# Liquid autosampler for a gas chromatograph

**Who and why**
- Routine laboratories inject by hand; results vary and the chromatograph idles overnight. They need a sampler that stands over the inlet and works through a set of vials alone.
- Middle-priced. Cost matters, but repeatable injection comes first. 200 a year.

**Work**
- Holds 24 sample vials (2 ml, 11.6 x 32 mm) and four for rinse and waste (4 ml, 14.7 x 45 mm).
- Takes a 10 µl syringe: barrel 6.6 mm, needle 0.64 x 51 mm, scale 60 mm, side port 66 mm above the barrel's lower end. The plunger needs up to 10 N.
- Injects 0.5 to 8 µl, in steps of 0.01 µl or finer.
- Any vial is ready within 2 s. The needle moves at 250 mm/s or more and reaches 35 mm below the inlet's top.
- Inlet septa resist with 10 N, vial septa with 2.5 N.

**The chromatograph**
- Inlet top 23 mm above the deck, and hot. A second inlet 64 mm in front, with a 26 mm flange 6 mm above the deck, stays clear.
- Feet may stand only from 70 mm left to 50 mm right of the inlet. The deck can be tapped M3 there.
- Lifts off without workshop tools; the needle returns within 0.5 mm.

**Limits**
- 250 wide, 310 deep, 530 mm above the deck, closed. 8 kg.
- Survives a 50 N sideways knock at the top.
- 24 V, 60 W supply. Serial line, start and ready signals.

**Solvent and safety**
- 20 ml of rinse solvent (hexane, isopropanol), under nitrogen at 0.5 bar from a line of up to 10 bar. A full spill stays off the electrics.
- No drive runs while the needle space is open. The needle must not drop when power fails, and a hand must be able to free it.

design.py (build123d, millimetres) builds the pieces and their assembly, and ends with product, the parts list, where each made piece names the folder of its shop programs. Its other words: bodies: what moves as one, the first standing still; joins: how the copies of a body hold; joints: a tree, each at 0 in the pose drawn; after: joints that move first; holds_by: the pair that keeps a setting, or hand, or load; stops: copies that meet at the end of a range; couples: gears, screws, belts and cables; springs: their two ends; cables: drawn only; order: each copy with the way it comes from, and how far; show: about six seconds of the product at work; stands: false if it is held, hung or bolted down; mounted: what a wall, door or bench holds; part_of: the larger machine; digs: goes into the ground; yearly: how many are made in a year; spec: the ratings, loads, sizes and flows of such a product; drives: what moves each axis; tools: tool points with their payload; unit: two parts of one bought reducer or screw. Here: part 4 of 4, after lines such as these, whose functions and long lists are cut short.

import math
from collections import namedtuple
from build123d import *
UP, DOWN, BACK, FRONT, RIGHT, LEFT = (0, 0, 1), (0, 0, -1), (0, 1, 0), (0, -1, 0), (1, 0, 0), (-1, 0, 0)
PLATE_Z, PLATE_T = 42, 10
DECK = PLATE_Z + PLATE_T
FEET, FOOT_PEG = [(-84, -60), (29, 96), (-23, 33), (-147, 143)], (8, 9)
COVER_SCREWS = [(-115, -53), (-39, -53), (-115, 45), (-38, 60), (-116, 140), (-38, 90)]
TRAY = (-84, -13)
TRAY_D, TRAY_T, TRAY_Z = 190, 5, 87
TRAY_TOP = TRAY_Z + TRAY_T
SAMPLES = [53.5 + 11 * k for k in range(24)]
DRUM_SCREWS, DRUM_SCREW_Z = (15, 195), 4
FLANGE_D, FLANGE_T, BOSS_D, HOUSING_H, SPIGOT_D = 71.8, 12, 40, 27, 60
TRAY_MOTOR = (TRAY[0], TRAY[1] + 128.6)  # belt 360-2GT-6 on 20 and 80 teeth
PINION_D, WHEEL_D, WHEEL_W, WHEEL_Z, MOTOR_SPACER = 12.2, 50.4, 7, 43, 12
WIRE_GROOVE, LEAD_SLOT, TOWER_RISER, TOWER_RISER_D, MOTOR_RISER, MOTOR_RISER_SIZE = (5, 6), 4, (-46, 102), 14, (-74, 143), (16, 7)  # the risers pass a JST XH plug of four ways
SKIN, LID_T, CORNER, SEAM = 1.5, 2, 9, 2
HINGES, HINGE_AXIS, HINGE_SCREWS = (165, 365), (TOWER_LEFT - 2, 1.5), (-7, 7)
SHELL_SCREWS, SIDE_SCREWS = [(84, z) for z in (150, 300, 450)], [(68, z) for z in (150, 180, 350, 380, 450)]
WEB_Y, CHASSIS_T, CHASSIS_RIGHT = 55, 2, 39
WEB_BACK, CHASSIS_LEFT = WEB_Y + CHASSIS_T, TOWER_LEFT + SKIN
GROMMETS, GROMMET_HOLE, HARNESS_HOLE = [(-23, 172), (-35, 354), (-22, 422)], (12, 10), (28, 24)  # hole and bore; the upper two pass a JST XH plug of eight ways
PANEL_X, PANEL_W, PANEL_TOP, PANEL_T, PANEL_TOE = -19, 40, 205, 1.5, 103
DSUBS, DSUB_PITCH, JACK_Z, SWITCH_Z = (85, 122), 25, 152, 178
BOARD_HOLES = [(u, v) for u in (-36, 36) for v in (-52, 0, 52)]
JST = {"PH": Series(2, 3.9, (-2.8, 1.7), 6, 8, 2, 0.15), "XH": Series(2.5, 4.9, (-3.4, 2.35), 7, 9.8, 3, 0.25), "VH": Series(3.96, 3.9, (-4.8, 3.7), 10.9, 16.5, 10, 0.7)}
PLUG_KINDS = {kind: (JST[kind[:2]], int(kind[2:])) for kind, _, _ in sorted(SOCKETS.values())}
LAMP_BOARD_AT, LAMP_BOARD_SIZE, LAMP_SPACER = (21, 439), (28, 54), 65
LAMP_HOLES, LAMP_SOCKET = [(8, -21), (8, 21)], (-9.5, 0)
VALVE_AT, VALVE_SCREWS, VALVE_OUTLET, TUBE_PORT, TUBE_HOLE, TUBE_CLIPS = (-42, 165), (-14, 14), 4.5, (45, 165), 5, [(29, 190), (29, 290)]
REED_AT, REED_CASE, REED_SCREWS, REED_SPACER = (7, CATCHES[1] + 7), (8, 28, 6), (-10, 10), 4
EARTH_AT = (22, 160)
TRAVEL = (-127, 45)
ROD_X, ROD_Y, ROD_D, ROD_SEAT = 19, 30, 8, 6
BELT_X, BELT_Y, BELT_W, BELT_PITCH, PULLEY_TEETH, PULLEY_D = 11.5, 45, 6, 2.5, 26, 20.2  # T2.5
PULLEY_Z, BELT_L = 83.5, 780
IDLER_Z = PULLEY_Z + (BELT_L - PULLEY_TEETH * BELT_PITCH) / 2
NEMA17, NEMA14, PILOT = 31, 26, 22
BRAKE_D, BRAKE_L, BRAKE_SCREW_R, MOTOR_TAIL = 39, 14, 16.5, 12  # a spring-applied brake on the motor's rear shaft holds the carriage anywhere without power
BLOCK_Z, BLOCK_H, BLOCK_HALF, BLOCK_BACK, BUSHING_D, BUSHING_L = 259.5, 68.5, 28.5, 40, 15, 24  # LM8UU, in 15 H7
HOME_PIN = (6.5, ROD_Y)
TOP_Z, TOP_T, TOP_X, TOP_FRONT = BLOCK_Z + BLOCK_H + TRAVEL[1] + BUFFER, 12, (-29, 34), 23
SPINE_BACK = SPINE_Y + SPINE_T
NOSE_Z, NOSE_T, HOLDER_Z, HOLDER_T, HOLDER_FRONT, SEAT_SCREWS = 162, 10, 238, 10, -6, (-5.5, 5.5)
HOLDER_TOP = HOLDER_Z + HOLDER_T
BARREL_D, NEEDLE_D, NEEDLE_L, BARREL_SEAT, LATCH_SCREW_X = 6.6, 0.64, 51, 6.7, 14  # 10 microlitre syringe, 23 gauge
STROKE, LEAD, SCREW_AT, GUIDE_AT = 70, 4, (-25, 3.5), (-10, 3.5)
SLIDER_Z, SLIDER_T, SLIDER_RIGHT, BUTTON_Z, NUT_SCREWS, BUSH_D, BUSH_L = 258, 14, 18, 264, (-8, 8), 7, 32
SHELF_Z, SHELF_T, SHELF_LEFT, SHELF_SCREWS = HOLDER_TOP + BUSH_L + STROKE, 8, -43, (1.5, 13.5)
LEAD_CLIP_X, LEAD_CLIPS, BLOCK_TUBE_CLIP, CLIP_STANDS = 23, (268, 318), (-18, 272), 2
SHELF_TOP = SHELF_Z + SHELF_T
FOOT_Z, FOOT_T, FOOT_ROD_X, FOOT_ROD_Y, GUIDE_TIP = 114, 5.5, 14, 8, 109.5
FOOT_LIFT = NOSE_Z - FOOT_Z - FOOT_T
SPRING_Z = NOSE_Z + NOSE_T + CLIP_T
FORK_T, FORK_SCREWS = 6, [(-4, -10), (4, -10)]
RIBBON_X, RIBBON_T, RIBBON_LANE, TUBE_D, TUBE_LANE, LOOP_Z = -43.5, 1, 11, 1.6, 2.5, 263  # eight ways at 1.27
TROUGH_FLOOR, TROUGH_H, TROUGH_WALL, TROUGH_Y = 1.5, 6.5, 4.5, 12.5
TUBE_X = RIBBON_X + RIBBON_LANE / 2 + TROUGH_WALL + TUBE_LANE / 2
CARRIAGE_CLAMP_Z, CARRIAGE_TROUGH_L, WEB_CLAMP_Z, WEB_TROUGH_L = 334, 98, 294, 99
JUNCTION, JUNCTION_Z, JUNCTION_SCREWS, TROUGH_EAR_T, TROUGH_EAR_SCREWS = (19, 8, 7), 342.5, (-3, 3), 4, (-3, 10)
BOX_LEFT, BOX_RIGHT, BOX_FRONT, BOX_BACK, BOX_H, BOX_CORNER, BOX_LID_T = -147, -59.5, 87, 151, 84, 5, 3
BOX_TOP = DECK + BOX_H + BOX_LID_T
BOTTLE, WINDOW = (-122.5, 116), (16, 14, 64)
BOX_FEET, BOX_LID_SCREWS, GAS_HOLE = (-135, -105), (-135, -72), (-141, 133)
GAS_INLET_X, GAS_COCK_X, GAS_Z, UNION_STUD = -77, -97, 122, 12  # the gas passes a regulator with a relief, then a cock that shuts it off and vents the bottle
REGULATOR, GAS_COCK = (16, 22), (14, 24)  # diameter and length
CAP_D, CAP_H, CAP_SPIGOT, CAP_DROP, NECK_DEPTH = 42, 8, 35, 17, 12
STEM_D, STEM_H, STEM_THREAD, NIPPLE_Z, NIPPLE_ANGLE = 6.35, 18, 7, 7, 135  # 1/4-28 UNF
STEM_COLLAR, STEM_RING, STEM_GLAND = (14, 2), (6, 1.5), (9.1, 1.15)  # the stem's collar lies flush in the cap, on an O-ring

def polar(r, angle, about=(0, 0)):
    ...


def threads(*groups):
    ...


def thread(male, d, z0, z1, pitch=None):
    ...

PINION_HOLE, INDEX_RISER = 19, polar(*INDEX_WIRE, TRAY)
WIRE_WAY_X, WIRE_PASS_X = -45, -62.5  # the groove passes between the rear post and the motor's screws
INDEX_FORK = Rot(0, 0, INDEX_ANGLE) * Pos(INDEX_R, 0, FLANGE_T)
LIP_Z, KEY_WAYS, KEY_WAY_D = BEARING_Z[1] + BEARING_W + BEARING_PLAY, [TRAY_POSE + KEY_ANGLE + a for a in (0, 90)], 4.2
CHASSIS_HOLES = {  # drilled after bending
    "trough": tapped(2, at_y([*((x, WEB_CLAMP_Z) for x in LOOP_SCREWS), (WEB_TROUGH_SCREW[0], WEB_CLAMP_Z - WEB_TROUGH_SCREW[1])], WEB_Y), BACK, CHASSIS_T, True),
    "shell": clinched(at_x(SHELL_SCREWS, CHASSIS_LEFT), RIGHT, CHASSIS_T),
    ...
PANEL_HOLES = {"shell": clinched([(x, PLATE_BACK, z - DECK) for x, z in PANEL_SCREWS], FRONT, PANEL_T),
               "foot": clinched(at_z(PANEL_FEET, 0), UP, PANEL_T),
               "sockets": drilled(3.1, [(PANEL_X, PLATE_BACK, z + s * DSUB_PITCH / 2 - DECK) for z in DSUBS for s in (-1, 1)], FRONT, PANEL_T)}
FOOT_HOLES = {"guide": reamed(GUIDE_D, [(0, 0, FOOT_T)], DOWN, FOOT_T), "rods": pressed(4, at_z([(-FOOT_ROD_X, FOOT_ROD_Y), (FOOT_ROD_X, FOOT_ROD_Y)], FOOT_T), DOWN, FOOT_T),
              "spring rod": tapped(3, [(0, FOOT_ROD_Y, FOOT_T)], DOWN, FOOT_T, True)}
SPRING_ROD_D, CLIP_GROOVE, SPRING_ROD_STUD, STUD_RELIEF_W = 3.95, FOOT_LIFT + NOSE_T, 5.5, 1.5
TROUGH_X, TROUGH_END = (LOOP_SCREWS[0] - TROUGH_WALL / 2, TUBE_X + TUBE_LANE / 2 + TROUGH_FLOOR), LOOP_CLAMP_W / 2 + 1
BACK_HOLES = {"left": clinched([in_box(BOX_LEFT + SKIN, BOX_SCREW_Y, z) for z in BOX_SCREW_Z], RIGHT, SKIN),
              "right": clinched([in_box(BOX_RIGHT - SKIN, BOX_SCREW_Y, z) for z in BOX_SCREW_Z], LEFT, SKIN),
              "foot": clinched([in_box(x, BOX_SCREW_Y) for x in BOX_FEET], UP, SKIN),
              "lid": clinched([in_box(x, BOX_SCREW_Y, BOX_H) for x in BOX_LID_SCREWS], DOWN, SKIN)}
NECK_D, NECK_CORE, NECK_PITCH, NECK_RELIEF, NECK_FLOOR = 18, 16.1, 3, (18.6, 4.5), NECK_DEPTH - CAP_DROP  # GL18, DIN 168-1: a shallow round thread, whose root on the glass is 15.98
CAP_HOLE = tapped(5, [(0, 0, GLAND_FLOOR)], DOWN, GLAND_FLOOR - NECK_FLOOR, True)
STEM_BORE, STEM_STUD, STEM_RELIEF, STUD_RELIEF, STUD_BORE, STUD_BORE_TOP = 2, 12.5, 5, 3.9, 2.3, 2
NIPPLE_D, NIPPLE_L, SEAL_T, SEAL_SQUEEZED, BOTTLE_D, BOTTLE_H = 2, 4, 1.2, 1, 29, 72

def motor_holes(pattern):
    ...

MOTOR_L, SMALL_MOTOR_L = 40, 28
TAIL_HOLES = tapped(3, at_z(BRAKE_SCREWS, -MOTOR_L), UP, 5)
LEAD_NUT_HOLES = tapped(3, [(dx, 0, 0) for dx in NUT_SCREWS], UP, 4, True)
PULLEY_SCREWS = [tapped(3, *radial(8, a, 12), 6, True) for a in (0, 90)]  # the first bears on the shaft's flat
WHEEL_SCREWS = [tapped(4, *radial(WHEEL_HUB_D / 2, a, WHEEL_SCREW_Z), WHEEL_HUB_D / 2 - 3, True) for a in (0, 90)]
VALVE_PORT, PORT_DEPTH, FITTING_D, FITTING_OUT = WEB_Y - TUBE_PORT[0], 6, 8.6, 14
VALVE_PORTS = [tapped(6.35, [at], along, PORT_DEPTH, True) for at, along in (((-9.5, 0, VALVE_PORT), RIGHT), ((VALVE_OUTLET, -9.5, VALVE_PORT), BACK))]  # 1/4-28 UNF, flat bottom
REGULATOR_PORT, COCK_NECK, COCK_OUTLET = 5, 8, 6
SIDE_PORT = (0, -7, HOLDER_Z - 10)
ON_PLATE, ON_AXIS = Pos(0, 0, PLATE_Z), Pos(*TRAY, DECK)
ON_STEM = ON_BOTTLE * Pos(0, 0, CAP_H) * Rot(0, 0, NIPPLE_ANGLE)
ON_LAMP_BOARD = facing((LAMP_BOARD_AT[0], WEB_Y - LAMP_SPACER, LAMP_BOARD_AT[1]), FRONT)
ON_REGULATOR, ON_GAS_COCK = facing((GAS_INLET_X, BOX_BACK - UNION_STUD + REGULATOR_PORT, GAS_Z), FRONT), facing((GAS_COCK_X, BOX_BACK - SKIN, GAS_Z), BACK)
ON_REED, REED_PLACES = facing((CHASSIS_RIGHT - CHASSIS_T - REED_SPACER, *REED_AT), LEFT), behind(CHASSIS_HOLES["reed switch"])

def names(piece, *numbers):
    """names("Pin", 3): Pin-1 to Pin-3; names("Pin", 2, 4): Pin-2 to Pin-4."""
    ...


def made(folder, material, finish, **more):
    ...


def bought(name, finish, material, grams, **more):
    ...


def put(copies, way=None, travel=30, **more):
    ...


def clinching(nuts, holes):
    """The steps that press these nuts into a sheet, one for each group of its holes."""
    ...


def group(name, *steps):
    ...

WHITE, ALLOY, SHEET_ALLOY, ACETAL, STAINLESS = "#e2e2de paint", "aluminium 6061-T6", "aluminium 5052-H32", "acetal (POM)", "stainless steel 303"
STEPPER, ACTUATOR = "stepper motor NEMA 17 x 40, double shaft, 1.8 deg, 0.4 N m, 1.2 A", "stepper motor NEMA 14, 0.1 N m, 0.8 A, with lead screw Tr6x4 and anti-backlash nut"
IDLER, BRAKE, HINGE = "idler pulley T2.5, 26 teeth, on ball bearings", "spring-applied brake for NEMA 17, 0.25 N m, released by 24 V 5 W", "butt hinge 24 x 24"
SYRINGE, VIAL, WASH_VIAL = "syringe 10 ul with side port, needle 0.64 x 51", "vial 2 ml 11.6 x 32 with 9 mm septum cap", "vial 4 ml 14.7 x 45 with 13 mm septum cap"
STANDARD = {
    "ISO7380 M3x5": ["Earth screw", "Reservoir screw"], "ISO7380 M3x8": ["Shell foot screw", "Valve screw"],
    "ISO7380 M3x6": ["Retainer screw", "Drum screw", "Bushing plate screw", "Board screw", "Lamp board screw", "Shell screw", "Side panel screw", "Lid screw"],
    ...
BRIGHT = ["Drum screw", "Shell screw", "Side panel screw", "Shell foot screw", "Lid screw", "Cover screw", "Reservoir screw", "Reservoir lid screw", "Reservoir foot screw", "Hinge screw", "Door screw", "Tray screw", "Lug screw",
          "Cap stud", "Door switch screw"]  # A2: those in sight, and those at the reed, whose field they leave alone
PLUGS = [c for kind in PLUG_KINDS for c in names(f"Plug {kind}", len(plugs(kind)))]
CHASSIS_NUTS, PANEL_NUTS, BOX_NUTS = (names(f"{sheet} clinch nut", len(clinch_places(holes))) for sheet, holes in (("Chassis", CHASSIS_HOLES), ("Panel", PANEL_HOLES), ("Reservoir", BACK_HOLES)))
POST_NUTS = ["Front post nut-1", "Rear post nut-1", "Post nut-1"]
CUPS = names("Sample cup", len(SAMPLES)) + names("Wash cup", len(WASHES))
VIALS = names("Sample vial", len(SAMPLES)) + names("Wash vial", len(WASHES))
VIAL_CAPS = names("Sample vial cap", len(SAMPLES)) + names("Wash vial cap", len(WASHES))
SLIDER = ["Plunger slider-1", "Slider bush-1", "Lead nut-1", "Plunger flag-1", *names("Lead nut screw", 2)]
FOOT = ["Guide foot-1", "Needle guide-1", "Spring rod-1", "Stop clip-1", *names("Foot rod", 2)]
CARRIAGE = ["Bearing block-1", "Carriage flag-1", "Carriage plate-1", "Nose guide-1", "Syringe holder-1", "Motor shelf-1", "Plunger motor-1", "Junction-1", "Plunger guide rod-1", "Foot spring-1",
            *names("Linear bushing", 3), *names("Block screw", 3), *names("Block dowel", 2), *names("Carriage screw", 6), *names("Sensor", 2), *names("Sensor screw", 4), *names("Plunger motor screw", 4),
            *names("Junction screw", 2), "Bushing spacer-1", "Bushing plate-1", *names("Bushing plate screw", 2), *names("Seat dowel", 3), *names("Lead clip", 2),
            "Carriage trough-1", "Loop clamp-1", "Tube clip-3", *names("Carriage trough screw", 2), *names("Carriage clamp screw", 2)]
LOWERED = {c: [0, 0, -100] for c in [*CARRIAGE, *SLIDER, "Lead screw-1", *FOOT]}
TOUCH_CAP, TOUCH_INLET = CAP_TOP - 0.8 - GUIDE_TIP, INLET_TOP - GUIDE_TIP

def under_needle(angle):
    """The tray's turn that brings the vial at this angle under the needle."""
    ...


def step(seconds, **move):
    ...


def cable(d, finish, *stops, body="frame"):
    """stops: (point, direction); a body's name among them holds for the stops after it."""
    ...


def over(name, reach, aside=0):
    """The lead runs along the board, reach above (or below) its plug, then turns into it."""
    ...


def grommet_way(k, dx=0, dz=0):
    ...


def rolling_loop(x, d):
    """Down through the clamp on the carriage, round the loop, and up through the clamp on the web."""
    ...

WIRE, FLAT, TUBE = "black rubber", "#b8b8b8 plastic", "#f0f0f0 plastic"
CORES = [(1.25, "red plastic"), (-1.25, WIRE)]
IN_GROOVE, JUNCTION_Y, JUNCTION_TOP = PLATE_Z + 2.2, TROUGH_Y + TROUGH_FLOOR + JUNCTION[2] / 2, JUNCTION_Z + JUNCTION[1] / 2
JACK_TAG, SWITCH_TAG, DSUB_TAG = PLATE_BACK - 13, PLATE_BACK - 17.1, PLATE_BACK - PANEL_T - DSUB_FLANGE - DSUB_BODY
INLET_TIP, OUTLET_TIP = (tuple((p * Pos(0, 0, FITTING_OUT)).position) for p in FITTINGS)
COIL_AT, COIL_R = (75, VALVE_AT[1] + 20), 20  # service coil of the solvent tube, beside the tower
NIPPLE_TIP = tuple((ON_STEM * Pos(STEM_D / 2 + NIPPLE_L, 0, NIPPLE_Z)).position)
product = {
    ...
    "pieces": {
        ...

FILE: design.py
        "Tower lid": made("tower_lid", SHEET_ALLOY, WHITE),
        "Door": made("door", "acrylic", "#08080a plastic"),
        "Magnet holder": made("magnet_holder", ALLOY, "black anodised aluminium"),
        "Connector panel": made("connector_panel", "steel DC01", "zinc steel"),
        "Main board": made("main_board", "FR4", "green plastic"),
        "Lamp board": made("lamp_board", "FR4", "green plastic"),
        "Rod bracket": made("rod_bracket", ALLOY, "aluminium"),
        "Rod block": made("rod_block", ALLOY, "aluminium"),
        "Bearing block": made("bearing_block", ALLOY, "aluminium"),
        "Bushing plate": made("bushing_plate", "stainless steel 304", "stainless steel"),
        "Belt cap": made("belt_cap", ALLOY, "aluminium"),
        "Carriage plate": made("carriage_plate", ALLOY, "aluminium"),
        "Nose guide": made("nose_guide", ACETAL, "white plastic"),
        "Syringe holder": made("syringe_holder", ACETAL, "white plastic"),
        "Syringe latch": made("syringe_latch", ACETAL, "black plastic"),
        "Plunger slider": made("plunger_slider", ALLOY, "aluminium"),
        "Slider bush": made("slider_bush", "phosphor bronze", "bronze"),
        "Motor shelf": made("motor_shelf", ALLOY, "aluminium"),
        "Guide foot": made("guide_foot", ALLOY, "aluminium", threads=threads(FOOT_HOLES["spring rod"])),
        "Needle guide": made("needle_guide", STAINLESS, "stainless steel"),
        "Spring rod": made("spring_rod", STAINLESS, "stainless steel", threads=[thread(True, 3, -SPRING_ROD_STUD, -STUD_RELIEF_W)]),
        "Foot spring": made("foot_spring", "stainless steel 304", "stainless steel"),
        "Carriage trough": made("carriage_trough", "PA12", "white plastic"),
        "Web trough": made("web_trough", "PA12", "white plastic"),
        "Loop clamp": made("loop_clamp", "PA12", "white plastic"),
        "Reservoir housing": made("reservoir_housing", SHEET_ALLOY, WHITE),
        "Reservoir back": made("reservoir_back", "steel DC01", WHITE),
        "Reservoir lid": made("reservoir_lid", SHEET_ALLOY, WHITE),
        "Bottle cap": made("bottle_cap", "PTFE", "#e6e6e0 plastic", threads=[*threads(CAP_HOLE), thread(False, NECK_D, -CAP_DROP, NECK_FLOOR - NECK_RELIEF[1], NECK_PITCH)]),
        "Stem": made("stem", "stainless steel 316", "stainless steel", threads=[thread(True, 5, -STEM_STUD, -STEM_COLLAR[1] - STUD_RELIEF_W), thread(True, STEM_D, STEM_H, STEM_H - STEM_THREAD)]),
        **{piece: {"bought": standard, **({"finish": "stainless steel"} if piece in BRIGHT else {})} for standard, pieces in STANDARD.items() for piece in pieces},
        "Motor": bought(STEPPER, "#2a2a2c paint", "steel", 230, threads=threads(motor_holes(NEMA17), TAIL_HOLES)),
        "Motor rotor": bought(STEPPER, "steel", "steel", 58),
        "Plunger motor": bought(ACTUATOR, "#2a2a2c paint", "steel", 115, threads=threads(motor_holes(NEMA14))),
        "Lead screw": bought(ACTUATOR, "stainless steel", "stainless steel", 42),
        "Lead nut": bought(ACTUATOR, "brass", "brass", 10, threads=threads(LEAD_NUT_HOLES)),
        "Tray pulley": bought("timing pulley 2GT, 80 teeth, bore 8, with flanges and hub, 18 long", "aluminium", "aluminium", 62, threads=threads(*WHEEL_SCREWS)),
        "Tray pinion": bought("timing pulley 2GT, 20 teeth, bore 5", "aluminium", "aluminium", 6, threads=threads(*PULLEY_SCREWS)),
        "Drive pulley": bought("timing pulley T2.5, 26 teeth, bore 5", "#77776e steel", "aluminium", 12, threads=threads(*PULLEY_SCREWS)),
        "Idler wheel": bought(IDLER, "aluminium", "aluminium", 10),
        "Idler sleeve": bought(IDLER, "steel", "steel", 4),
        "Tray belt": bought("timing belt 360-2GT-6", "black rubber", "rubber", 3),
        "Carriage belt": bought("timing belt 6 T2.5/780", "black rubber", "rubber", 7),
        "Long rod": bought("hardened ground shaft 8 h6 x 342", "chrome", "hardened shaft steel", 135),
        "Short rod": bought("hardened ground shaft 8 h6 x 266", "chrome", "hardened shaft steel", 105),
        "Plunger guide rod": bought("hardened ground shaft 4 h6 x 117", "chrome", "hardened shaft steel", 11.5),
        "Linear bushing": bought("linear ball bushing LM8UU", "steel", "steel", 14),
        "Wave washer": bought("wave spring washer 20 x 23.6 for bearing preload, free height 7, 40 N at 4", "steel", "spring steel", 0.4),
        "Bushing spacer": bought("spacer tube 14 x 12 x 18", "aluminium", "aluminium", 2),
        "Drive pin": bought("locating pin 4 m6 x 8 with tapered nose", "steel", "steel", 0.8),
        "Motor spacer": bought("hexagon spacer M3 x 12, male-female", "brass", "brass", 2.4, threads=[thread(True, 3, -4.5, 0), thread(False, 3, MOTOR_SPACER, MOTOR_SPACER - 7.5)]),
        "Bench foot": bought("nylon foot 8 x 9 with M4 stud", "#dcdcd8 plastic", "PA6", 0.6, threads=[thread(True, 4, 6, 0)]),
        "Brake": bought(BRAKE, "zinc steel", "steel", 90),
        "Brake disc": bought(BRAKE, "steel", "steel", 12),
        "Solvent valve": bought("solenoid isolation valve 2/2, PTFE, ports 1/4-28, 24 V 2.6 W", "#d8d8d0 plastic", "PTFE", 55, threads=threads(*VALVE_PORTS)),
        "Valve fitting": bought("finger-tight fitting 1/4-28 with ferrule for 1.6 tube", "#b4b4ae plastic", "PEEK", 1.1, threads=[thread(True, STEM_D, -PORT_DEPTH, 3)]),
        "Sensor": bought("slotted optical switch 5 V, 6 mm gap, flat", "black plastic", "PBT", 2),
        "Index sensor": bought("slotted optical switch 5 V, 6 mm gap, upright", "black plastic", "PBT", 2),
        "Door switch": bought("reed switch, flat pack, 0.5 A, closes at 20 to 30 AT (2 to 3 mT)", "black plastic", "PA6", 3),
        "Door switch spacer": bought("nylon spacer 5 x 2.2 x 4", "white plastic", "PA6", 0.1),
        "Junction": bought("flat cable junction connector, 8-way, keyed, 2 A", "white plastic", "PA6", 3),
        **{f"Plug {kind}": bought(f"connector JST {kind[:2]} {ways}-way, header and keyed plug, {series.amps} A", "white plastic", "PA6", round(series.grams * ways, 2)) for kind, (series, ways) in PLUG_KINDS.items()},
        "Lamp": bought("LED lamp 3 mm, tinted, 2 V 10 mA, on its spacer", "#101810 plastic", "epoxy", 0.2),
        "Lamp board spacer": bought("hexagon spacer M3 x 65, male-female", "brass", "brass", 14, threads=[thread(True, 3, -5, 0), thread(False, 3, LAMP_SPACER, LAMP_SPACER - 8)]),
        "D-sub socket": bought("D-sub 9 socket, panel mount", "zinc steel", "steel", 7),
        "Jack post": bought("D-sub jack post M3", "nickel", "brass", 0.9, threads=[thread(True, 3, -6, 0)]),
        "Earth tag": bought("earth tag M3", "tin", "brass", 0.5),
        "Cable grommet": bought("rubber grommet for hole 12", "black rubber", "rubber", 0.6),
        "Harness grommet": bought("rubber grommet for hole 28, bore 24", "black rubber", "rubber", 1.6),
        "Lead clip": bought("self-adhesive clip for two 1.2 leads", "black plastic", "PVC", 0.2),
        "Tube clip": bought("self-adhesive clip for 1.6 tube", "black plastic", "PVC", 0.4),
        "Port grommet": bought("blind rubber grommet for hole 12", "black rubber", "rubber", 1),
        "Tube grommet": bought("rubber grommet for hole 12, wall 1.5", "black rubber", "rubber", 0.5),
        "Lid grommet": bought("silicone grommet for hole 5, wall 3", "#dcdcd8 plastic", "silicone", 0.2),
        "Hinge fixed leaf": bought(HINGE, "stainless steel", "stainless steel", 4),
        "Hinge door leaf": bought(HINGE, "stainless steel", "stainless steel", 3),
        "Latch thumbscrew": bought("knurled screw DIN 653 M3x10", "stainless steel", "stainless steel", 2.7, threads=[thread(True, 3, 0, -10)]),
        "Plunger thumbscrew": bought("knurled screw DIN 653 M3x16", "stainless steel", "stainless steel", 3, threads=[thread(True, 3, 0, -16)]),
        "Syringe": bought(SYRINGE, "clear", "glass", 9),
        "Plunger": bought(SYRINGE, "stainless steel", "stainless steel", 2),
        "Sample vial": bought(VIAL, "clear", "glass", 4, prop=True),
        "Sample vial cap": bought(VIAL, "#24249a plastic", "PP", 0.4, prop=True),
        "Wash vial": bought(WASH_VIAL, "clear", "glass", 9, prop=True),
        "Wash vial cap": bought(WASH_VIAL, "#16161a plastic", "PP", 0.9, prop=True),
        "Inlet": bought("septum inlet of the chromatograph", "#8a8470 steel", "stainless steel", 25, prop=True),
        "Solvent bottle": bought("amber glass bottle 20 ml, GL18", "#1e0e08 plastic", "glass", 36, threads=[thread(True, NECK_D, 0, -12, NECK_PITCH)]),
        "Bottle seal": bought("flat seal 10 x 18.4 x 1.2, silicone faced with PTFE", "#dcdcd8 plastic", "silicone", 0.3),
        "Stem seal": bought("O-ring 6 x 1.5, FKM", "black rubber", "rubber FKM", 0.1),
        "Catch tube": bought("flat-bottomed borosilicate tube 38 x 60", "clear", "glass", 25),
        "Gas regulator": bought("miniature gas regulator, inlet to 10 bar, preset to 0.5 bar, relief at 0.8 bar", "nickel", "brass", 24, threads=[thread(False, 8, 0, REGULATOR_PORT, 1)]),
        "Gas cock": bought("toggle valve 3/2, venting, for 1.6 tube, neck M10x1", "nickel", "brass", 26, threads=[thread(True, 10, COCK_NECK, 0, 1)]),
        "Gas cock nut": bought("panel nut M10x1", "nickel", "brass", 1.5, threads=[thread(False, 10, 0, 2.5, 1)]),
        "Tube nut": bought("cap nut 1/4-28 with ferrule for 1.6 tube", "#b4b4ae plastic", "PEEK", 0.5, threads=[thread(False, STEM_D, 0, 8)]),
        "Gas nipple": bought("solder-in nipple for 1.6 x 1 tube", "stainless steel", "stainless steel", 0.2),
        "Gas union": bought("bulkhead union M8x1 for 1.6 tube", "brass", "brass", 8, threads=[thread(True, 8, -UNION_STUD, 0, 1)])},
    "bodies": {
        "frame": ["Base plate-1"],
        "tray": ["Spindle-1", "Tray pulley-1", "Hub-1", "Drive pin-1", "Tray-1", "Tray cap-1", "Tray peg-1", *names("Bearing inner ring", 2), *names("Tray pulley screw", 2), "Hub set screw-1", "Tray screw-1",
                 "Cap insert-1", "Cap stud-1", *CUPS, *VIALS, *VIAL_CAPS],
        "tray motor": ["Motor rotor-2", "Tray pinion-1", *names("Pulley set screw", 3, 4)],
        "carriage": [*CARRIAGE, "Belt cap-1", *names("Belt cap screw", 2), "Syringe-1", "Syringe latch-1", "Latch thumbscrew-1"],
        "carriage motor": ["Motor rotor-1", "Brake disc-1", "Drive pulley-1", *names("Pulley set screw", 2)],
        "idler": ["Idler wheel-1"],
        "plunger": [*SLIDER, "Plunger thumbscrew-1", "Plunger-1"],
        "lead screw": ["Lead screw-1"],
        "foot": FOOT,
        "door": ["Door-1", *names("Hinge door leaf", 2), *names("Door screw", 8), *names("Door nut", 4), *names("Magnet holder", 2), *names("Magnet", 2)]},
    "joins": [
        *[[c, "Tray-1", "press"] for c in CUPS], *[[v, c, "rests"] for v, c in zip(VIALS, CUPS)], ["Drive pin-1", "Hub-1", "press"],
        ["Cap insert-1", "Tray cap-1", "press"], ["Cap stud-1", "Cap insert-1", "glue"],  # the insert is set with heat, the stud with thread locker
        *[[c, f"{piece}-1", "glue"] for c, piece in zip(names("Tube clip", 3), ("Side panel", "Side panel", "Bearing block"))],
        *[[c, "Spindle-1", "press"] for c in names("Bearing inner ring", 2)], *[[c, "Base plate-1", "press"] for c in names("Chassis dowel", 2)],
        *[[c, f"{piece}-1", "press"] for c, piece in zip(names("Guide dowel", 3), ("Rod bracket", "Rod bracket", "Rod block"))],
        *[[c, f"{piece}-1", "press"] for c, piece in zip(names("Seat dowel", 3), ("Nose guide", "Syringe holder", "Motor shelf"))], *[[c, "Bearing block-1", "glue"] for c in names("Lead clip", 2)],
        ["Buffer-1", "Short rod-1", "press"], ["Buffer-2", "Long rod-1", "press"],  # stretched over the rods
        *[[c, "Bearing block-1", "press"] for c in ["Carriage flag-1", *names("Block dowel", 2)]],
        ["Slider bush-1", "Plunger slider-1", "press"], ["Plunger flag-1", "Plunger slider-1", "press"], *[[c, "Guide foot-1", "press"] for c in ["Needle guide-1", *names("Foot rod", 2)]],
        *[[c, "Chassis-1", "press"] for c in names("Board standoff", len(BOARD_HOLES)) + CHASSIS_NUTS], *[[c, "Side panel-1", "press"] for c in names("Hinge clinch nut", 4)],
        *[[c, "Connector panel-1", "press"] for c in PANEL_NUTS], *[[c, "Reservoir back-1", "press"] for c in BOX_NUTS],
        *[[f"Magnet-{k}", f"Magnet holder-{k}", "glue"] for k in (1, 2)], ["Power switch-1", "Connector panel-1", "snap"],
        *[[c, "Main board-1", "solder"] for c in PLUGS], *[[c, "Lamp board-1", "solder"] for c in ["Plug XH5-2", *names("Lamp", 4)]],
        *[[nut, post, "glue"] for nut, post in zip(POST_NUTS, names("Post", 3))],  # wicking thread locker, once the sampler is levelled: the setting stays when it is lifted off
        ["Head cover-1", "Tower lid-1", "weld"],  # TIG, from inside
        ["Gas nipple-1", "Stem-1", "solder"],  # silver solder
        ["Bottle cap-1", "Reservoir lid-1", "rests"], ["Catch tube-1", "Base plate-1", "rests"]],
    "joints": [
        {"name": "tray", "type": "hinge", "on": "frame", "moves": "tray", "at": [*TRAY, TRAY_Z], "axis": UP},
        {"name": "tray motor", "type": "hinge", "on": "frame", "moves": "tray motor", "at": [*TRAY_MOTOR, DECK], "axis": UP},
        {"name": "carriage", "type": "slide", "on": "frame", "moves": "carriage", "at": [ROD_X, ROD_Y, BLOCK_Z], "axis": UP, "range": TRAVEL, "after": {"foot": FOOT_LIFT}},
        {"name": "carriage motor", "type": "hinge", "on": "frame", "moves": "carriage motor", "at": [BELT_X, WEB_Y, PULLEY_Z], "axis": BACK},
        {"name": "idler", "type": "hinge", "on": "frame", "moves": "idler", "at": [BELT_X, BELT_Y, IDLER_Z], "axis": BACK},
        {"name": "plunger", "type": "slide", "on": "carriage", "moves": "plunger", "at": [*GUIDE_AT, SLIDER_Z], "axis": UP, "range": [0, STROKE]},
        {"name": "lead screw", "type": "hinge", "on": "carriage", "moves": "lead screw", "at": [*SCREW_AT, SHELF_TOP], "axis": UP},
        {"name": "foot", "type": "slide", "on": "carriage", "moves": "foot", "at": [0, FOOT_ROD_Y, NOSE_Z], "axis": UP, "range": [0, FOOT_LIFT]},
        {"name": "door", "type": "hinge", "on": "frame", "moves": "door", "at": [*HINGE_AXIS, HINGES[0]], "axis": DOWN, "range": [0, 170], "holds_by": ["Magnet-1", "Chassis-1"]}],
    "stops": [
        {"joint": "carriage", "at": TRAVEL[0], "between": ["Bushing plate-1", "Buffer-1"]}, {"joint": "carriage", "at": TRAVEL[1], "between": ["Bearing block-1", "Buffer-2"]},
        {"joint": "plunger", "at": 0, "between": ["Slider bush-1", "Syringe holder-1"]}, {"joint": "plunger", "at": STROKE, "between": ["Slider bush-1", "Motor shelf-1"]},
        {"joint": "foot", "at": 0, "between": ["Stop clip-1", "Nose guide-1"]}, {"joint": "foot", "at": FOOT_LIFT, "between": ["Guide foot-1", "Nose guide-1"]},
        {"joint": "door", "at": 0, "between": ["Magnet-1", "Chassis-1"]}, {"joint": "door", "at": 170, "between": ["Door screw-1", "Hinge screw-1"]}],
    "couples": [
        {"follows": "tray motor", "drive": "tray", "between": ["Tray pinion-1", "Tray pulley-1"], "belt": "Tray belt-1"},
        {"follows": "carriage motor", "drive": "carriage", "ratio": 360 / (PULLEY_TEETH * BELT_PITCH), "between": ["Drive pulley-1", "Bearing block-1"], "belt": "Carriage belt-1"},
        {"follows": "idler", "drive": "carriage motor", "between": ["Idler wheel-1", "Drive pulley-1"], "belt": "Carriage belt-1"},
        {"follows": "lead screw", "drive": "plunger", "ratio": -360 / LEAD, "between": ["Lead screw-1", "Lead nut-1"], "unit": True}],
    "springs": [{"copy": "Foot spring-1", "from": ["foot", [0, FOOT_ROD_Y, SPRING_Z]], "to": ["carriage", [0, FOOT_ROD_Y, HOLDER_Z]]}],
    "drives": [
        {"joint": "tray", "by": ["Motor-2", "Motor rotor-2"], "rated": 1, "peak": 1.5, "speed": 150},
        # The brake holds 24 N at the belt against the carriage's 6 N, over the whole travel; without power a hand can still push the carriage up, to free the needle
        {"joint": "carriage", "by": ["Motor-1", "Motor rotor-1"], "rated": 30, "peak": 38, "speed": 300, "brake": True},
        {"joint": "plunger", "by": ["Plunger motor-1", "Lead screw-1"], "rated": 20, "peak": 40, "speed": 60}],

    "tools": [{"on": "Syringe-1", "at": [0, 0, NOSE_Z - NEEDLE_L], "payload_kg": 0.02}, {"on": "Tray-1", "at": [*TRAY, TRAY_TOP], "payload_kg": 0.2}],
    # Rails: +24 V, 2.5 A from the outside unit, through the jack, the rocker switch, J1 and the 3 A fuse F1; +5 V, 0.5 A from the converter U1.
    # Carriage motor, 1.2 A rms a phase: driver A1, J2. Tray motor, 1.2 A: A2, J3. Plunger motor, 0.8 A: A3, J4 and the flat cable. Between injections the drivers are off.
    # Brake, 0.21 A: Q1, J8. Solvent valve, 0.11 A: Q2, J9. Lamps: J10. Serial line: U3, J11. Start, to the chromatograph: U4; its ready contact, fed from +5 V: U5; both on J12.
    # Sensors, on +5 V: carriage home J5, tray index J6, plunger home and foot lift J4.
    # There is no stop button: the door's reed switch, J7, lies in the drivers' enable line; with the door open they are dead, and the same line cuts the brake's current through Q3, so that it grips.
    "cables": [
        cable(1.6, "red plastic", ((PANEL_X, JACK_TAG, JACK_Z + 2), FRONT), ((PANEL_X, 91, 164), UP), ((PANEL_X, SWITCH_TAG, SWITCH_Z - 2.5), BACK)),
        cable(1.6, "red plastic", ((PANEL_X, SWITCH_TAG, SWITCH_Z + 2.5), FRONT), ((-26, 94, 188), (-1, 0, 1)), *over("J1", -7, -JST["VH"].pitch / 2)),
        cable(1.6, WIRE, ((PANEL_X - 2, JACK_TAG, JACK_Z), FRONT), ((-34, 93, 172), UP), *over("J1", -7, JST["VH"].pitch / 2)),
        cable(1.6, "#7a9a20 plastic", ((PANEL_X + 2, JACK_TAG, JACK_Z - 1), FRONT), ((2, 78, 140), (1, -1, -0.3)), ((EARTH_AT[0], WEB_BACK + 1.6, EARTH_AT[1] - 6), UP)),
        cable(2.4, WIRE, ((PANEL_X, DSUB_TAG, DSUBS[0]), FRONT), ((-30, 96, 105), UP), ((-26, 84, 160), UP), ((-22, 83, 180), (0.2, 0.2, 1)), *over("J11", -9)),
        cable(2.4, WIRE, ((PANEL_X, DSUB_TAG, DSUBS[1]), FRONT), ((-6, 96, 140), UP), ((-5, 94, 180), UP), *over("J12", -10)),
        cable(3, WIRE, ((BELT_X, 92, PULLEY_Z + 21.15), UP), *over("J2", -11)),
        cable(2.2, WIRE, ((-78, TRAY_MOTOR[1] + 21.15, 99), BACK), ((-75, 144.5, 91), DOWN), ((*MOTOR_RISER, DECK), DOWN), ((-68, MOTOR_RISER[1], IN_GROOVE), RIGHT), *(((WIRE_PASS_X, y, IN_GROOVE), FRONT) for y in (137, 124)),
              ((-59.5, 116.8, IN_GROOVE), (11, -12, 0)), ((-52, 108.5, IN_GROOVE), (11, -12, 0)), ((-46, 102.5, DECK), UP), ((-44, 100, 140), UP), *over("J3", -8)),
        cable(1.4, WIRE, (tuple((ON_AXIS * INDEX_FORK * Pos(0, 7, 2)).position), UP), ((*polar(29.5, -33, TRAY), DECK + FLANGE_T + 6.5), (1, 1.3, 0)), ((*INDEX_RISER, DECK + FLANGE_T), DOWN), ((*INDEX_RISER, PLATE_Z + 7), DOWN),
              ((-49.5, -25, IN_GROOVE), RIGHT), ((WIRE_WAY_X, -20, IN_GROOVE), BACK), ((WIRE_WAY_X, 88, IN_GROOVE), BACK), ((-45.5, 94, IN_GROOVE), BACK), ((-46, 99.5, DECK - 2), UP), ((-46, 96, 120), UP), ((-30, 78, 160), (1, 0, 1)), *over("J6", -6)),
        *[cable(1.2, finish, ((BELT_X + s, WEB_BACK + MOTOR_L + 9, PULLEY_Z + BRAKE_D / 2 - 0.1), UP), ((14 + s, 100, 270), UP), *over("J8", -11, -s)) for s, finish in CORES],
        *[cable(1.2, finish, ((VALVE_AT[0] + 6.3, 29 - s, VALVE_AT[1] + 6.3), (1, 0.8, 0.5)), ((-32, 40 - s, 174 + s / 2), (0.5, 1, 0)), *grommet_way(0, s), ((-12 + s, 80, 172), (1, 1, 0.2)),
                *over("J9", -7, -s)) for s, finish in CORES],
        cable(2.4, WIRE, (tuple((ON_LAMP_BOARD * Pos(*LAMP_SOCKET, -JST["XH"].mated)).position), BACK), ((-4, 28, 432), (-1, 0.8, -0.6)), *grommet_way(2, -4, 2), ((-30, 87, 395), DOWN), *over("J10", 9)),
        cable(1.6, WIRE, ((HOME_PIN[0] - 13, ROD_Y, TOP_Z + TOP_T + 3), LEFT), ((-18, 36, 402), (-0.3, 0.7, 1)), *grommet_way(2, 0, -7), ((-15, 85, 385), DOWN), *over("J5", 7)),
        cable(1.6, WIRE, (tuple((ON_REED * Pos(0, -REED_CASE[1] / 2, REED_CASE[2] / 2)).position), UP), ((31, 20, 406), BACK), ((22, 32, 409), (-1, 0.4, 0.1)), ((-6, 38, 416), (-1, 0.2, 0.2)), *grommet_way(2, 6, -3), ((-5, 85, 385), DOWN), ((-6, 85, 315), DOWN), *over("J7", 7)),
        cable(RIBBON_T, FLAT, "carriage", ((RIBBON_X, TROUGH_Y + TROUGH_FLOOR + RIBBON_T / 2, JUNCTION_Z - JUNCTION[1] / 2 + 0.5), DOWN), *rolling_loop(RIBBON_X, RIBBON_T), ((GROMMETS[1][0] - 5, 48, 345), UP),
              grommet_way(1, -5)[1], ((-39, 87, 330), DOWN), ((-38, 88, 300), DOWN), *over("J4", 8)),
        cable(2, WIRE, "carriage", ((SCREW_AT[0] - 17.6, SCREW_AT[1], SHELF_TOP + 24), LEFT), ((-51.5, 7, SHELF_TOP + 16), (0, 0.6, -1)), *(((-51.5, JUNCTION_Y, z), DOWN) for z in (SHELF_Z + 4, JUNCTION_TOP))),
        # The leads of the two forks leave at the back, and run up through two clips on the bearing block, 10 behind the door magnet's keeper
        *[cable(1.2, WIRE, "carriage", ((FOOT_ROD_X + 5.7, FOOT_ROD_Y + 3.5, z + FORK_T / 2), (0.4, 1, 0.4)), *(((LEAD_CLIP_X + dx, SPINE_BACK - CLIP_STANDS, h), UP) for h in (z + 14, LEAD_CLIPS[0] + 4, LEAD_CLIPS[1] + 4)),
                ((LEAD_CLIP_X + dx, y, SHELF_TOP), UP), ((-10, y, SHELF_TOP + 31), LEFT), ((-40, y, SHELF_TOP + 31), LEFT), ((x, y + 2, SHELF_TOP + 22), DOWN), *(((x, JUNCTION_Y, h), DOWN) for h in (SHELF_TOP, JUNCTION_TOP)))
          for z, dx, x, y in ((NOSE_Z + NOSE_T, 0.7, -46, 14), (HOLDER_TOP, -0.7, -48.5, 11))],
        # Gas at 0.5 bar presses the solvent from the bottle through the valve to the syringe's side port. The tube is 230 long between stem and valve; the bottle, lifted out, needs 140
        cable(1.6, TUBE, ((*BOTTLE, BOX_TOP + NECK_FLOOR - BOTTLE_H + 3), UP), ((*BOTTLE, BOX_TOP + CAP_H + STEM_H + 3), UP), ((-101, 104, 179), (1, -0.7, 0)),
              *(((x, *polar(COIL_R, a, COIL_AT)), (0.05, *polar(1, a - 90))) for x, a in ((-78, 270), (-74, 180), (-72, 90), (-70, 0), (-69, 270))),
              ((-73, TUBE_PORT[0] + 8, TUBE_PORT[1]), FRONT), (INLET_TIP, RIGHT), ((VALVE_AT[0] - 5, *TUBE_PORT), RIGHT)),
        # The solvent tube flexes only in the rolling loop. From the syringe's port to the loop it rides on the carriage; from the loop down the side panel to the bight under the door it stands still
        cable(TUBE_D, TUBE, "carriage", ((-2, *SIDE_PORT[1:]), LEFT), ((-18, 3, 234), (-0.2, 1, 0.7)), *(((BLOCK_TUBE_CLIP[0], SPINE_BACK - CLIP_STANDS, z), UP) for z in (254, BLOCK_TUBE_CLIP[1] + 4)),
              ((-13, SPINE_BACK - CLIP_STANDS, CARRIAGE_CLAMP_Z + TROUGH_END), UP), ((-22.5, SPINE_BACK - CLIP_STANDS, 347.5), LEFT), *rolling_loop(TUBE_X, TUBE_D), ((-44, 41, 315), (-1, -1, 0)),
              *(((CHASSIS_LEFT + CLIP_STANDS, y, z + dz), DOWN) for y, z in reversed(TUBE_CLIPS) for dz in (4, -4)),
              ((-54.5, 26.5, 162), DOWN), ((-48.5, 30, 141), (0.35, 0.55, -1)), ((-42.8, 37.8, 131.8), (0.6, 0.8, 0)), (OUTLET_TIP, UP), ((*OUTLET_TIP[:2], VALVE_AT[1] - 5), UP)),
        # The gas tube slides in the lid's grommet and hangs in a loop inside the housing. It is 190 long; the bottle, lifted out, needs 165
        cable(1.6, TUBE, (NIPPLE_TIP, (*polar(1, NIPPLE_ANGLE), 0)), ((-136, 129, 152), (-0.7, 0.55, -0.5)), ((*GAS_HOLE, BOX_TOP + 2), DOWN), ((*GAS_HOLE, BOX_TOP - 12), DOWN), ((-141, 135, 76), DOWN),
              ((-120, 142, 60), RIGHT), *(((GAS_COCK_X, BOX_BACK - SKIN - COCK_OUTLET, z), UP) for z in (76, GAS_Z - GAS_COCK[0] / 2))),
        cable(1.6, TUBE, (tuple((ON_REGULATOR * Pos(0, 0, REGULATOR[1])).position), FRONT), (((GAS_INLET_X + GAS_COCK_X) / 2, 111, GAS_Z), LEFT), (tuple((ON_GAS_COCK * Pos(0, 0, -GAS_COCK[1])).position), BACK))],
    # Set screws, the screws of the carriage and the motors, and the spring rod go in with thread locker.
    "order": [
        put("Base plate-1"),
        put("Post lug-1", UP), put(names("Lug screw", 2), UP), put(names("Bench foot", len(FEET)), DOWN),
        group("spindle", put("Spindle-1"), put(["Bearing inner ring-1", "Bearing outer ring-1"], DOWN), put("Wave washer-1", UP, 40), put(["Bearing inner ring-2", "Bearing outer ring-2"], UP, 40)),
        group("tray bearing", put("Bearing housing-1"), put("@spindle", DOWN, 50), put("Retainer-1", DOWN), put(names("Retainer screw", 3), DOWN), put("Index sensor-1", UP), put(names("Index sensor screw", 2), UP),
              put("Tray pulley-1", DOWN), *[put(f"Tray pulley screw-{k}", (*polar(1, a), 0), 40) for k, a in enumerate(KEY_WAYS, 1)]),
        put("@tray bearing", UP), put(names("Housing screw", 4), UP),
        group("hub", put("Hub-1"), put("Drive pin-1", UP)), put("@hub", UP, 40), put("Hub set screw-1", (*polar(1, KEY_WAYS[0]), 0), 40),
        put("Drum-1", UP, 50), *[put(f"Drum screw-{k + 1}", (*polar(1, a), 0), 15) for k, a in enumerate(DRUM_SCREWS)],
        group("tray motor", put(["Motor-2", "Motor rotor-2"]), put("Tray pinion-1", DOWN), put("Pulley set screw-3", RIGHT), put("Pulley set screw-4", BACK), put(names("Motor spacer", 4), DOWN)),
        put("@tray motor", UP, 40), put(names("Tray motor screw", 4), DOWN),
        group("reservoir back", put("Reservoir back-1"), *clinching(BOX_NUTS, BACK_HOLES), put("Gas union-1", BACK), put("Gas union nut-1", FRONT),
              put("Gas regulator-1", FRONT), put("Gas cock-1", FRONT), put("Gas cock nut-1", BACK)),
        put("@reservoir back", BACK), put(names("Reservoir foot screw", 2), DOWN),
        put("Tray belt-1", in_place="wound"), put("Belt cover-1", DOWN), put(names("Cover screw", len(COVER_SCREWS)), DOWN),
        put(names("Chassis dowel", 2), UP),
        group("chassis", put("Chassis-1"), put(names("Board standoff", len(BOARD_HOLES)), FRONT), *clinching(CHASSIS_NUTS, CHASSIS_HOLES),
              put(["Cable grommet-1", *names("Harness grommet", 2)], BACK), put("Web trough-1", FRONT), put("Web trough screw-1", FRONT),
              put(names("Door switch spacer", 2), LEFT), put("Door switch-1", LEFT), put(names("Door switch screw", 2), LEFT, 15)),
        put("@chassis", UP), put(names("Chassis screw", 4), UP, 20),
        group("carriage motor", put(["Motor-1", "Motor rotor-1"]), put(["Brake-1", "Brake disc-1"], BACK), put(names("Brake screw", 3), BACK)),
        put("@carriage motor", BACK, 40), put(names("Carriage motor screw", 4), FRONT), put("Drive pulley-1", FRONT, 20), put("Pulley set screw-1", RIGHT, 10), put("Pulley set screw-2", UP, 10),
        group("bracket", put("Rod bracket-1"), put(names("Guide dowel", 2), BACK)), put("@bracket", FRONT), put(names("Bracket screw", 2), BACK),
        put(["Long rod-1", "Short rod-1"], UP, 440), put("Buffer-1", UP, 280),
        group("foot", put("Guide foot-1"), put("Needle guide-1", DOWN), put(names("Foot rod", 2), UP), put("Spring rod-1", UP),
              group("nose", put("Nose guide-1"), put("Sensor-1", UP), put(names("Sensor screw", 2), UP, 15)), put("@nose", UP, 130), put("Stop clip-1", LEFT), put("Foot spring-1", UP, 120)),
        group("plunger drive", put("Motor shelf-1"), put("Seat dowel-3", BACK), put(["Plunger motor-1", "Lead screw-1", "Lead nut-1"], UP, 120), put(names("Plunger motor screw", 4), DOWN, 20),
              put("Carriage trough-1", LEFT), put(names("Carriage trough screw", 2), LEFT), put("Junction-1", BACK), put(names("Junction screw", 2), BACK),
              group("slider", put("Plunger slider-1"), put("Slider bush-1", UP), put("Plunger flag-1", DOWN)), put("@slider", DOWN, 40), put(names("Lead nut screw", 2), DOWN), put("Plunger guide rod-1", DOWN, 130),
              group("holder", put("Syringe holder-1"), put("Seat dowel-2", BACK), put("Sensor-2", UP), put(names("Sensor screw", 3, 4), UP)), put("@holder", DOWN)),
        group("carriage", put("Bearing block-1"), put(["Linear bushing-1", "Linear bushing-3"], DOWN, 80), put("Bushing spacer-1", DOWN, 60), put("Linear bushing-2", DOWN),
              put("Bushing plate-1", DOWN), put(names("Bushing plate screw", 2), DOWN), put("Carriage flag-1", UP), put([*names("Block dowel", 2), *names("Lead clip", 2), "Tube clip-3"], FRONT),
              put("Carriage plate-1", FRONT), put(names("Block screw", 3), FRONT), put("@plunger drive", FRONT, 50), put(names("Carriage screw", 3, 6), BACK),
              put("@foot", DOWN, 130), put("Seat dowel-1", BACK), put(names("Carriage screw", 2), BACK), put("Loop clamp-1", BACK), put(names("Carriage clamp screw", 2), BACK)),
        # The flat cable and the tube come with the carriage; with that run down, they are laid into the web's trough and clamped
        put("@carriage", path=[[0, 0, 140], [0, -80, 0]]), put("Loop clamp-2", FRONT, 80, aside=LOWERED), put(names("Web clamp screw", 2), FRONT, 80, aside=LOWERED), put("Buffer-2", UP),
        put(["Idler wheel-1", "Idler sleeve-1"], FRONT), put("Idler bolt-1", FRONT), put("Idler washer-1", BACK), put("Idler nut-1", BACK), put("Carriage belt-1", in_place="wound"),
        put("Belt cap-1", path=[[-5, 0, 0], [0, 0, 180]]), put(names("Belt cap screw", 2), LEFT),
        group("rod block", put("Rod block-1"), put("Sensor-3", UP), put(names("Sensor screw", 5, 6), UP)),
        put("@rod block", path=[[0, 0, 25], [0, -70, 0]]), put("Guide dowel-3", BACK), put(names("Rod block screw", 2), BACK), put("Rod set screw-1", LEFT), put("Rod set screw-2", RIGHT),
        put("Solvent valve-1", FRONT, 60), put(names("Valve screw", 2), FRONT), put("Valve fitting-2", DOWN, 15), put("Earth tag-1", BACK), put("Earth screw-1", BACK),
        group("main board", put("Main board-1"), put(PLUGS, BACK)), put("@main board", BACK, 40), put(names("Board screw", len(BOARD_HOLES)), BACK),
        group("panel", put("Connector panel-1"), *clinching(PANEL_NUTS, PANEL_HOLES), put(names("D-sub socket", 2), FRONT), put(names("Jack post", 4), BACK), put(names("Jack post nut", 4), FRONT),
              put("Power jack-1", BACK), put("Jack nut-1", FRONT), put("Power switch-1", BACK)),
        put("@panel", BACK), put(names("Panel screw", 2), DOWN),
        put(names("Lamp board spacer", 2), FRONT), group("lamp board", put("Lamp board-1"), put(names("Lamp", 4), FRONT), put("Plug XH5-2", BACK)), put("@lamp board", FRONT), put(names("Lamp board screw", 2), FRONT),
        group("tray", put("Tray-1"), put(CUPS, UP, 45), put("Tray peg-1", UP), put("Tray screw-1", DOWN), put(VIALS + VIAL_CAPS, UP, 35)),
        group("shell", put("Shell-1"), put("Port grommet-1", DOWN)), put("@shell", UP, 440),
        put(names("Shell screw", 3), LEFT), put([*names("Shell screw", 4, 5), "Shell foot screw-2"], BACK), put("Shell foot screw-1", RIGHT),
        group("side panel", put("Side panel-1"), put([*names("Hinge clinch nut", 4), *names("Tube clip", 2)], RIGHT), put("Tube grommet-1", LEFT)), put("@side panel", LEFT), put(names("Side panel screw", len(SIDE_SCREWS)), LEFT), put("Valve fitting-1", LEFT),
        group("head", put("Tower lid-1"), put("Head cover-1", DOWN)), put("@head", FRONT, 150), put(names("Lid screw", 4), UP),
        put("Catch tube-1", UP, 100), put("Reservoir housing-1", UP, 100), put(names("Reservoir screw", 2), LEFT), put(names("Reservoir screw", 3, 4), RIGHT),
        group("reservoir lid", put("Reservoir lid-1"), put("Lid grommet-1", UP)), put("@reservoir lid", UP), put(names("Reservoir lid screw", 2), UP),
        group("bottle", put("Bottle cap-1"), put("Stem seal-1", UP), group("stem", put("Stem-1"), put("Gas nipple-1", (*polar(1, NIPPLE_ANGLE), 0))), put("@stem", UP),
              put("Tube nut-1", UP), put("Bottle seal-1", DOWN), put("Solvent bottle-1", DOWN)), put("@bottle", UP, 100),
        *[s for k, nut in enumerate(POST_NUTS, 1) for s in (group(f"post {k}", put(f"Post-{k}"), put(nut, UP)), put(f"@post {k}", DOWN))], put(["Sleeve nut-1", "Rear lock knob-1", "Lock knob-1"], UP),
        # The tray goes in from the front, at its index, with the foot raised: over the hub, down, back like a drawer, and down on to spindle and pin
        put("@tray", path=[[0, 0, 4], [0, -36, 0], [0, 0, 19], [0, -200, 0]], aside={c: [0, 0, 40] for c in FOOT}),
        group("tray cap", put("Tray cap-1"), put("Cap insert-1", DOWN), put("Cap stud-1", DOWN)), put("@tray cap", path=[[0, 0, 28], [-120, 0, 0]]),
        put(["Syringe-1", "Plunger-1"], path=[[0, 0, 12], [0, -50, 0]], aside={c: [0, 0, 40] for c in SLIDER}), put("Syringe latch-1", FRONT), put("Latch thumbscrew-1", FRONT), put("Plunger thumbscrew-1", RIGHT, 16),
        group("door", put("Door-1"), *[s for k in (1, 2) for s in (group(f"catch {k}", put(f"Magnet holder-{k}"), put(f"Magnet-{k}", BACK)), put(f"@catch {k}", BACK))], put(names("Door screw", 5, 8), RIGHT),
              *[put([f"Hinge fixed leaf-{k}", f"Hinge door leaf-{k}"], LEFT) for k in (1, 2)], put(names("Door screw", 4), LEFT), put(names("Door nut", 4), RIGHT, 15)),
        put("@door", FRONT, 40), put(names("Hinge screw", 4), LEFT), put(names("Inlet", 2), DOWN)],
    "show": [
        step(0.6, carriage=20, tray=under_needle(SAMPLES[3])), step(0.2, carriage=TOUCH_CAP), step(0.5, carriage=TOUCH_CAP - 28, foot=28), step(0.8, plunger=48),
        step(0.4, carriage=TOUCH_CAP, foot=0), step(0.2, carriage=20), step(0.8, tray=0), step(0.4, carriage=TOUCH_INLET), step(0.2, carriage=TRAVEL[0], foot=TOUCH_INLET - TRAVEL[0]),
        step(0.8, plunger=0), step(0.2, carriage=TOUCH_INLET, foot=0), step(0.4, carriage=0)],
    "stands": False, "mounted": [*names("Post", 3), *names("Inlet", 2)], "part_of": "gas chromatograph",
    "digs": ["Syringe-1"],
    "spec": {"grams": 6500, "volts": 24, "watts": 60,
             "flows": [{"of": "nitrogen", "bar": 0.5, "in": list((ON_STEM * Pos(STEM_D / 2 + NIPPLE_L - 0.5, 0, NIPPLE_Z)).position), "out": [*BOTTLE, BOX_TOP + CAP_H + STEM_H + 1.5], "bore": 0.5}]},  # gas in, solvent out
}
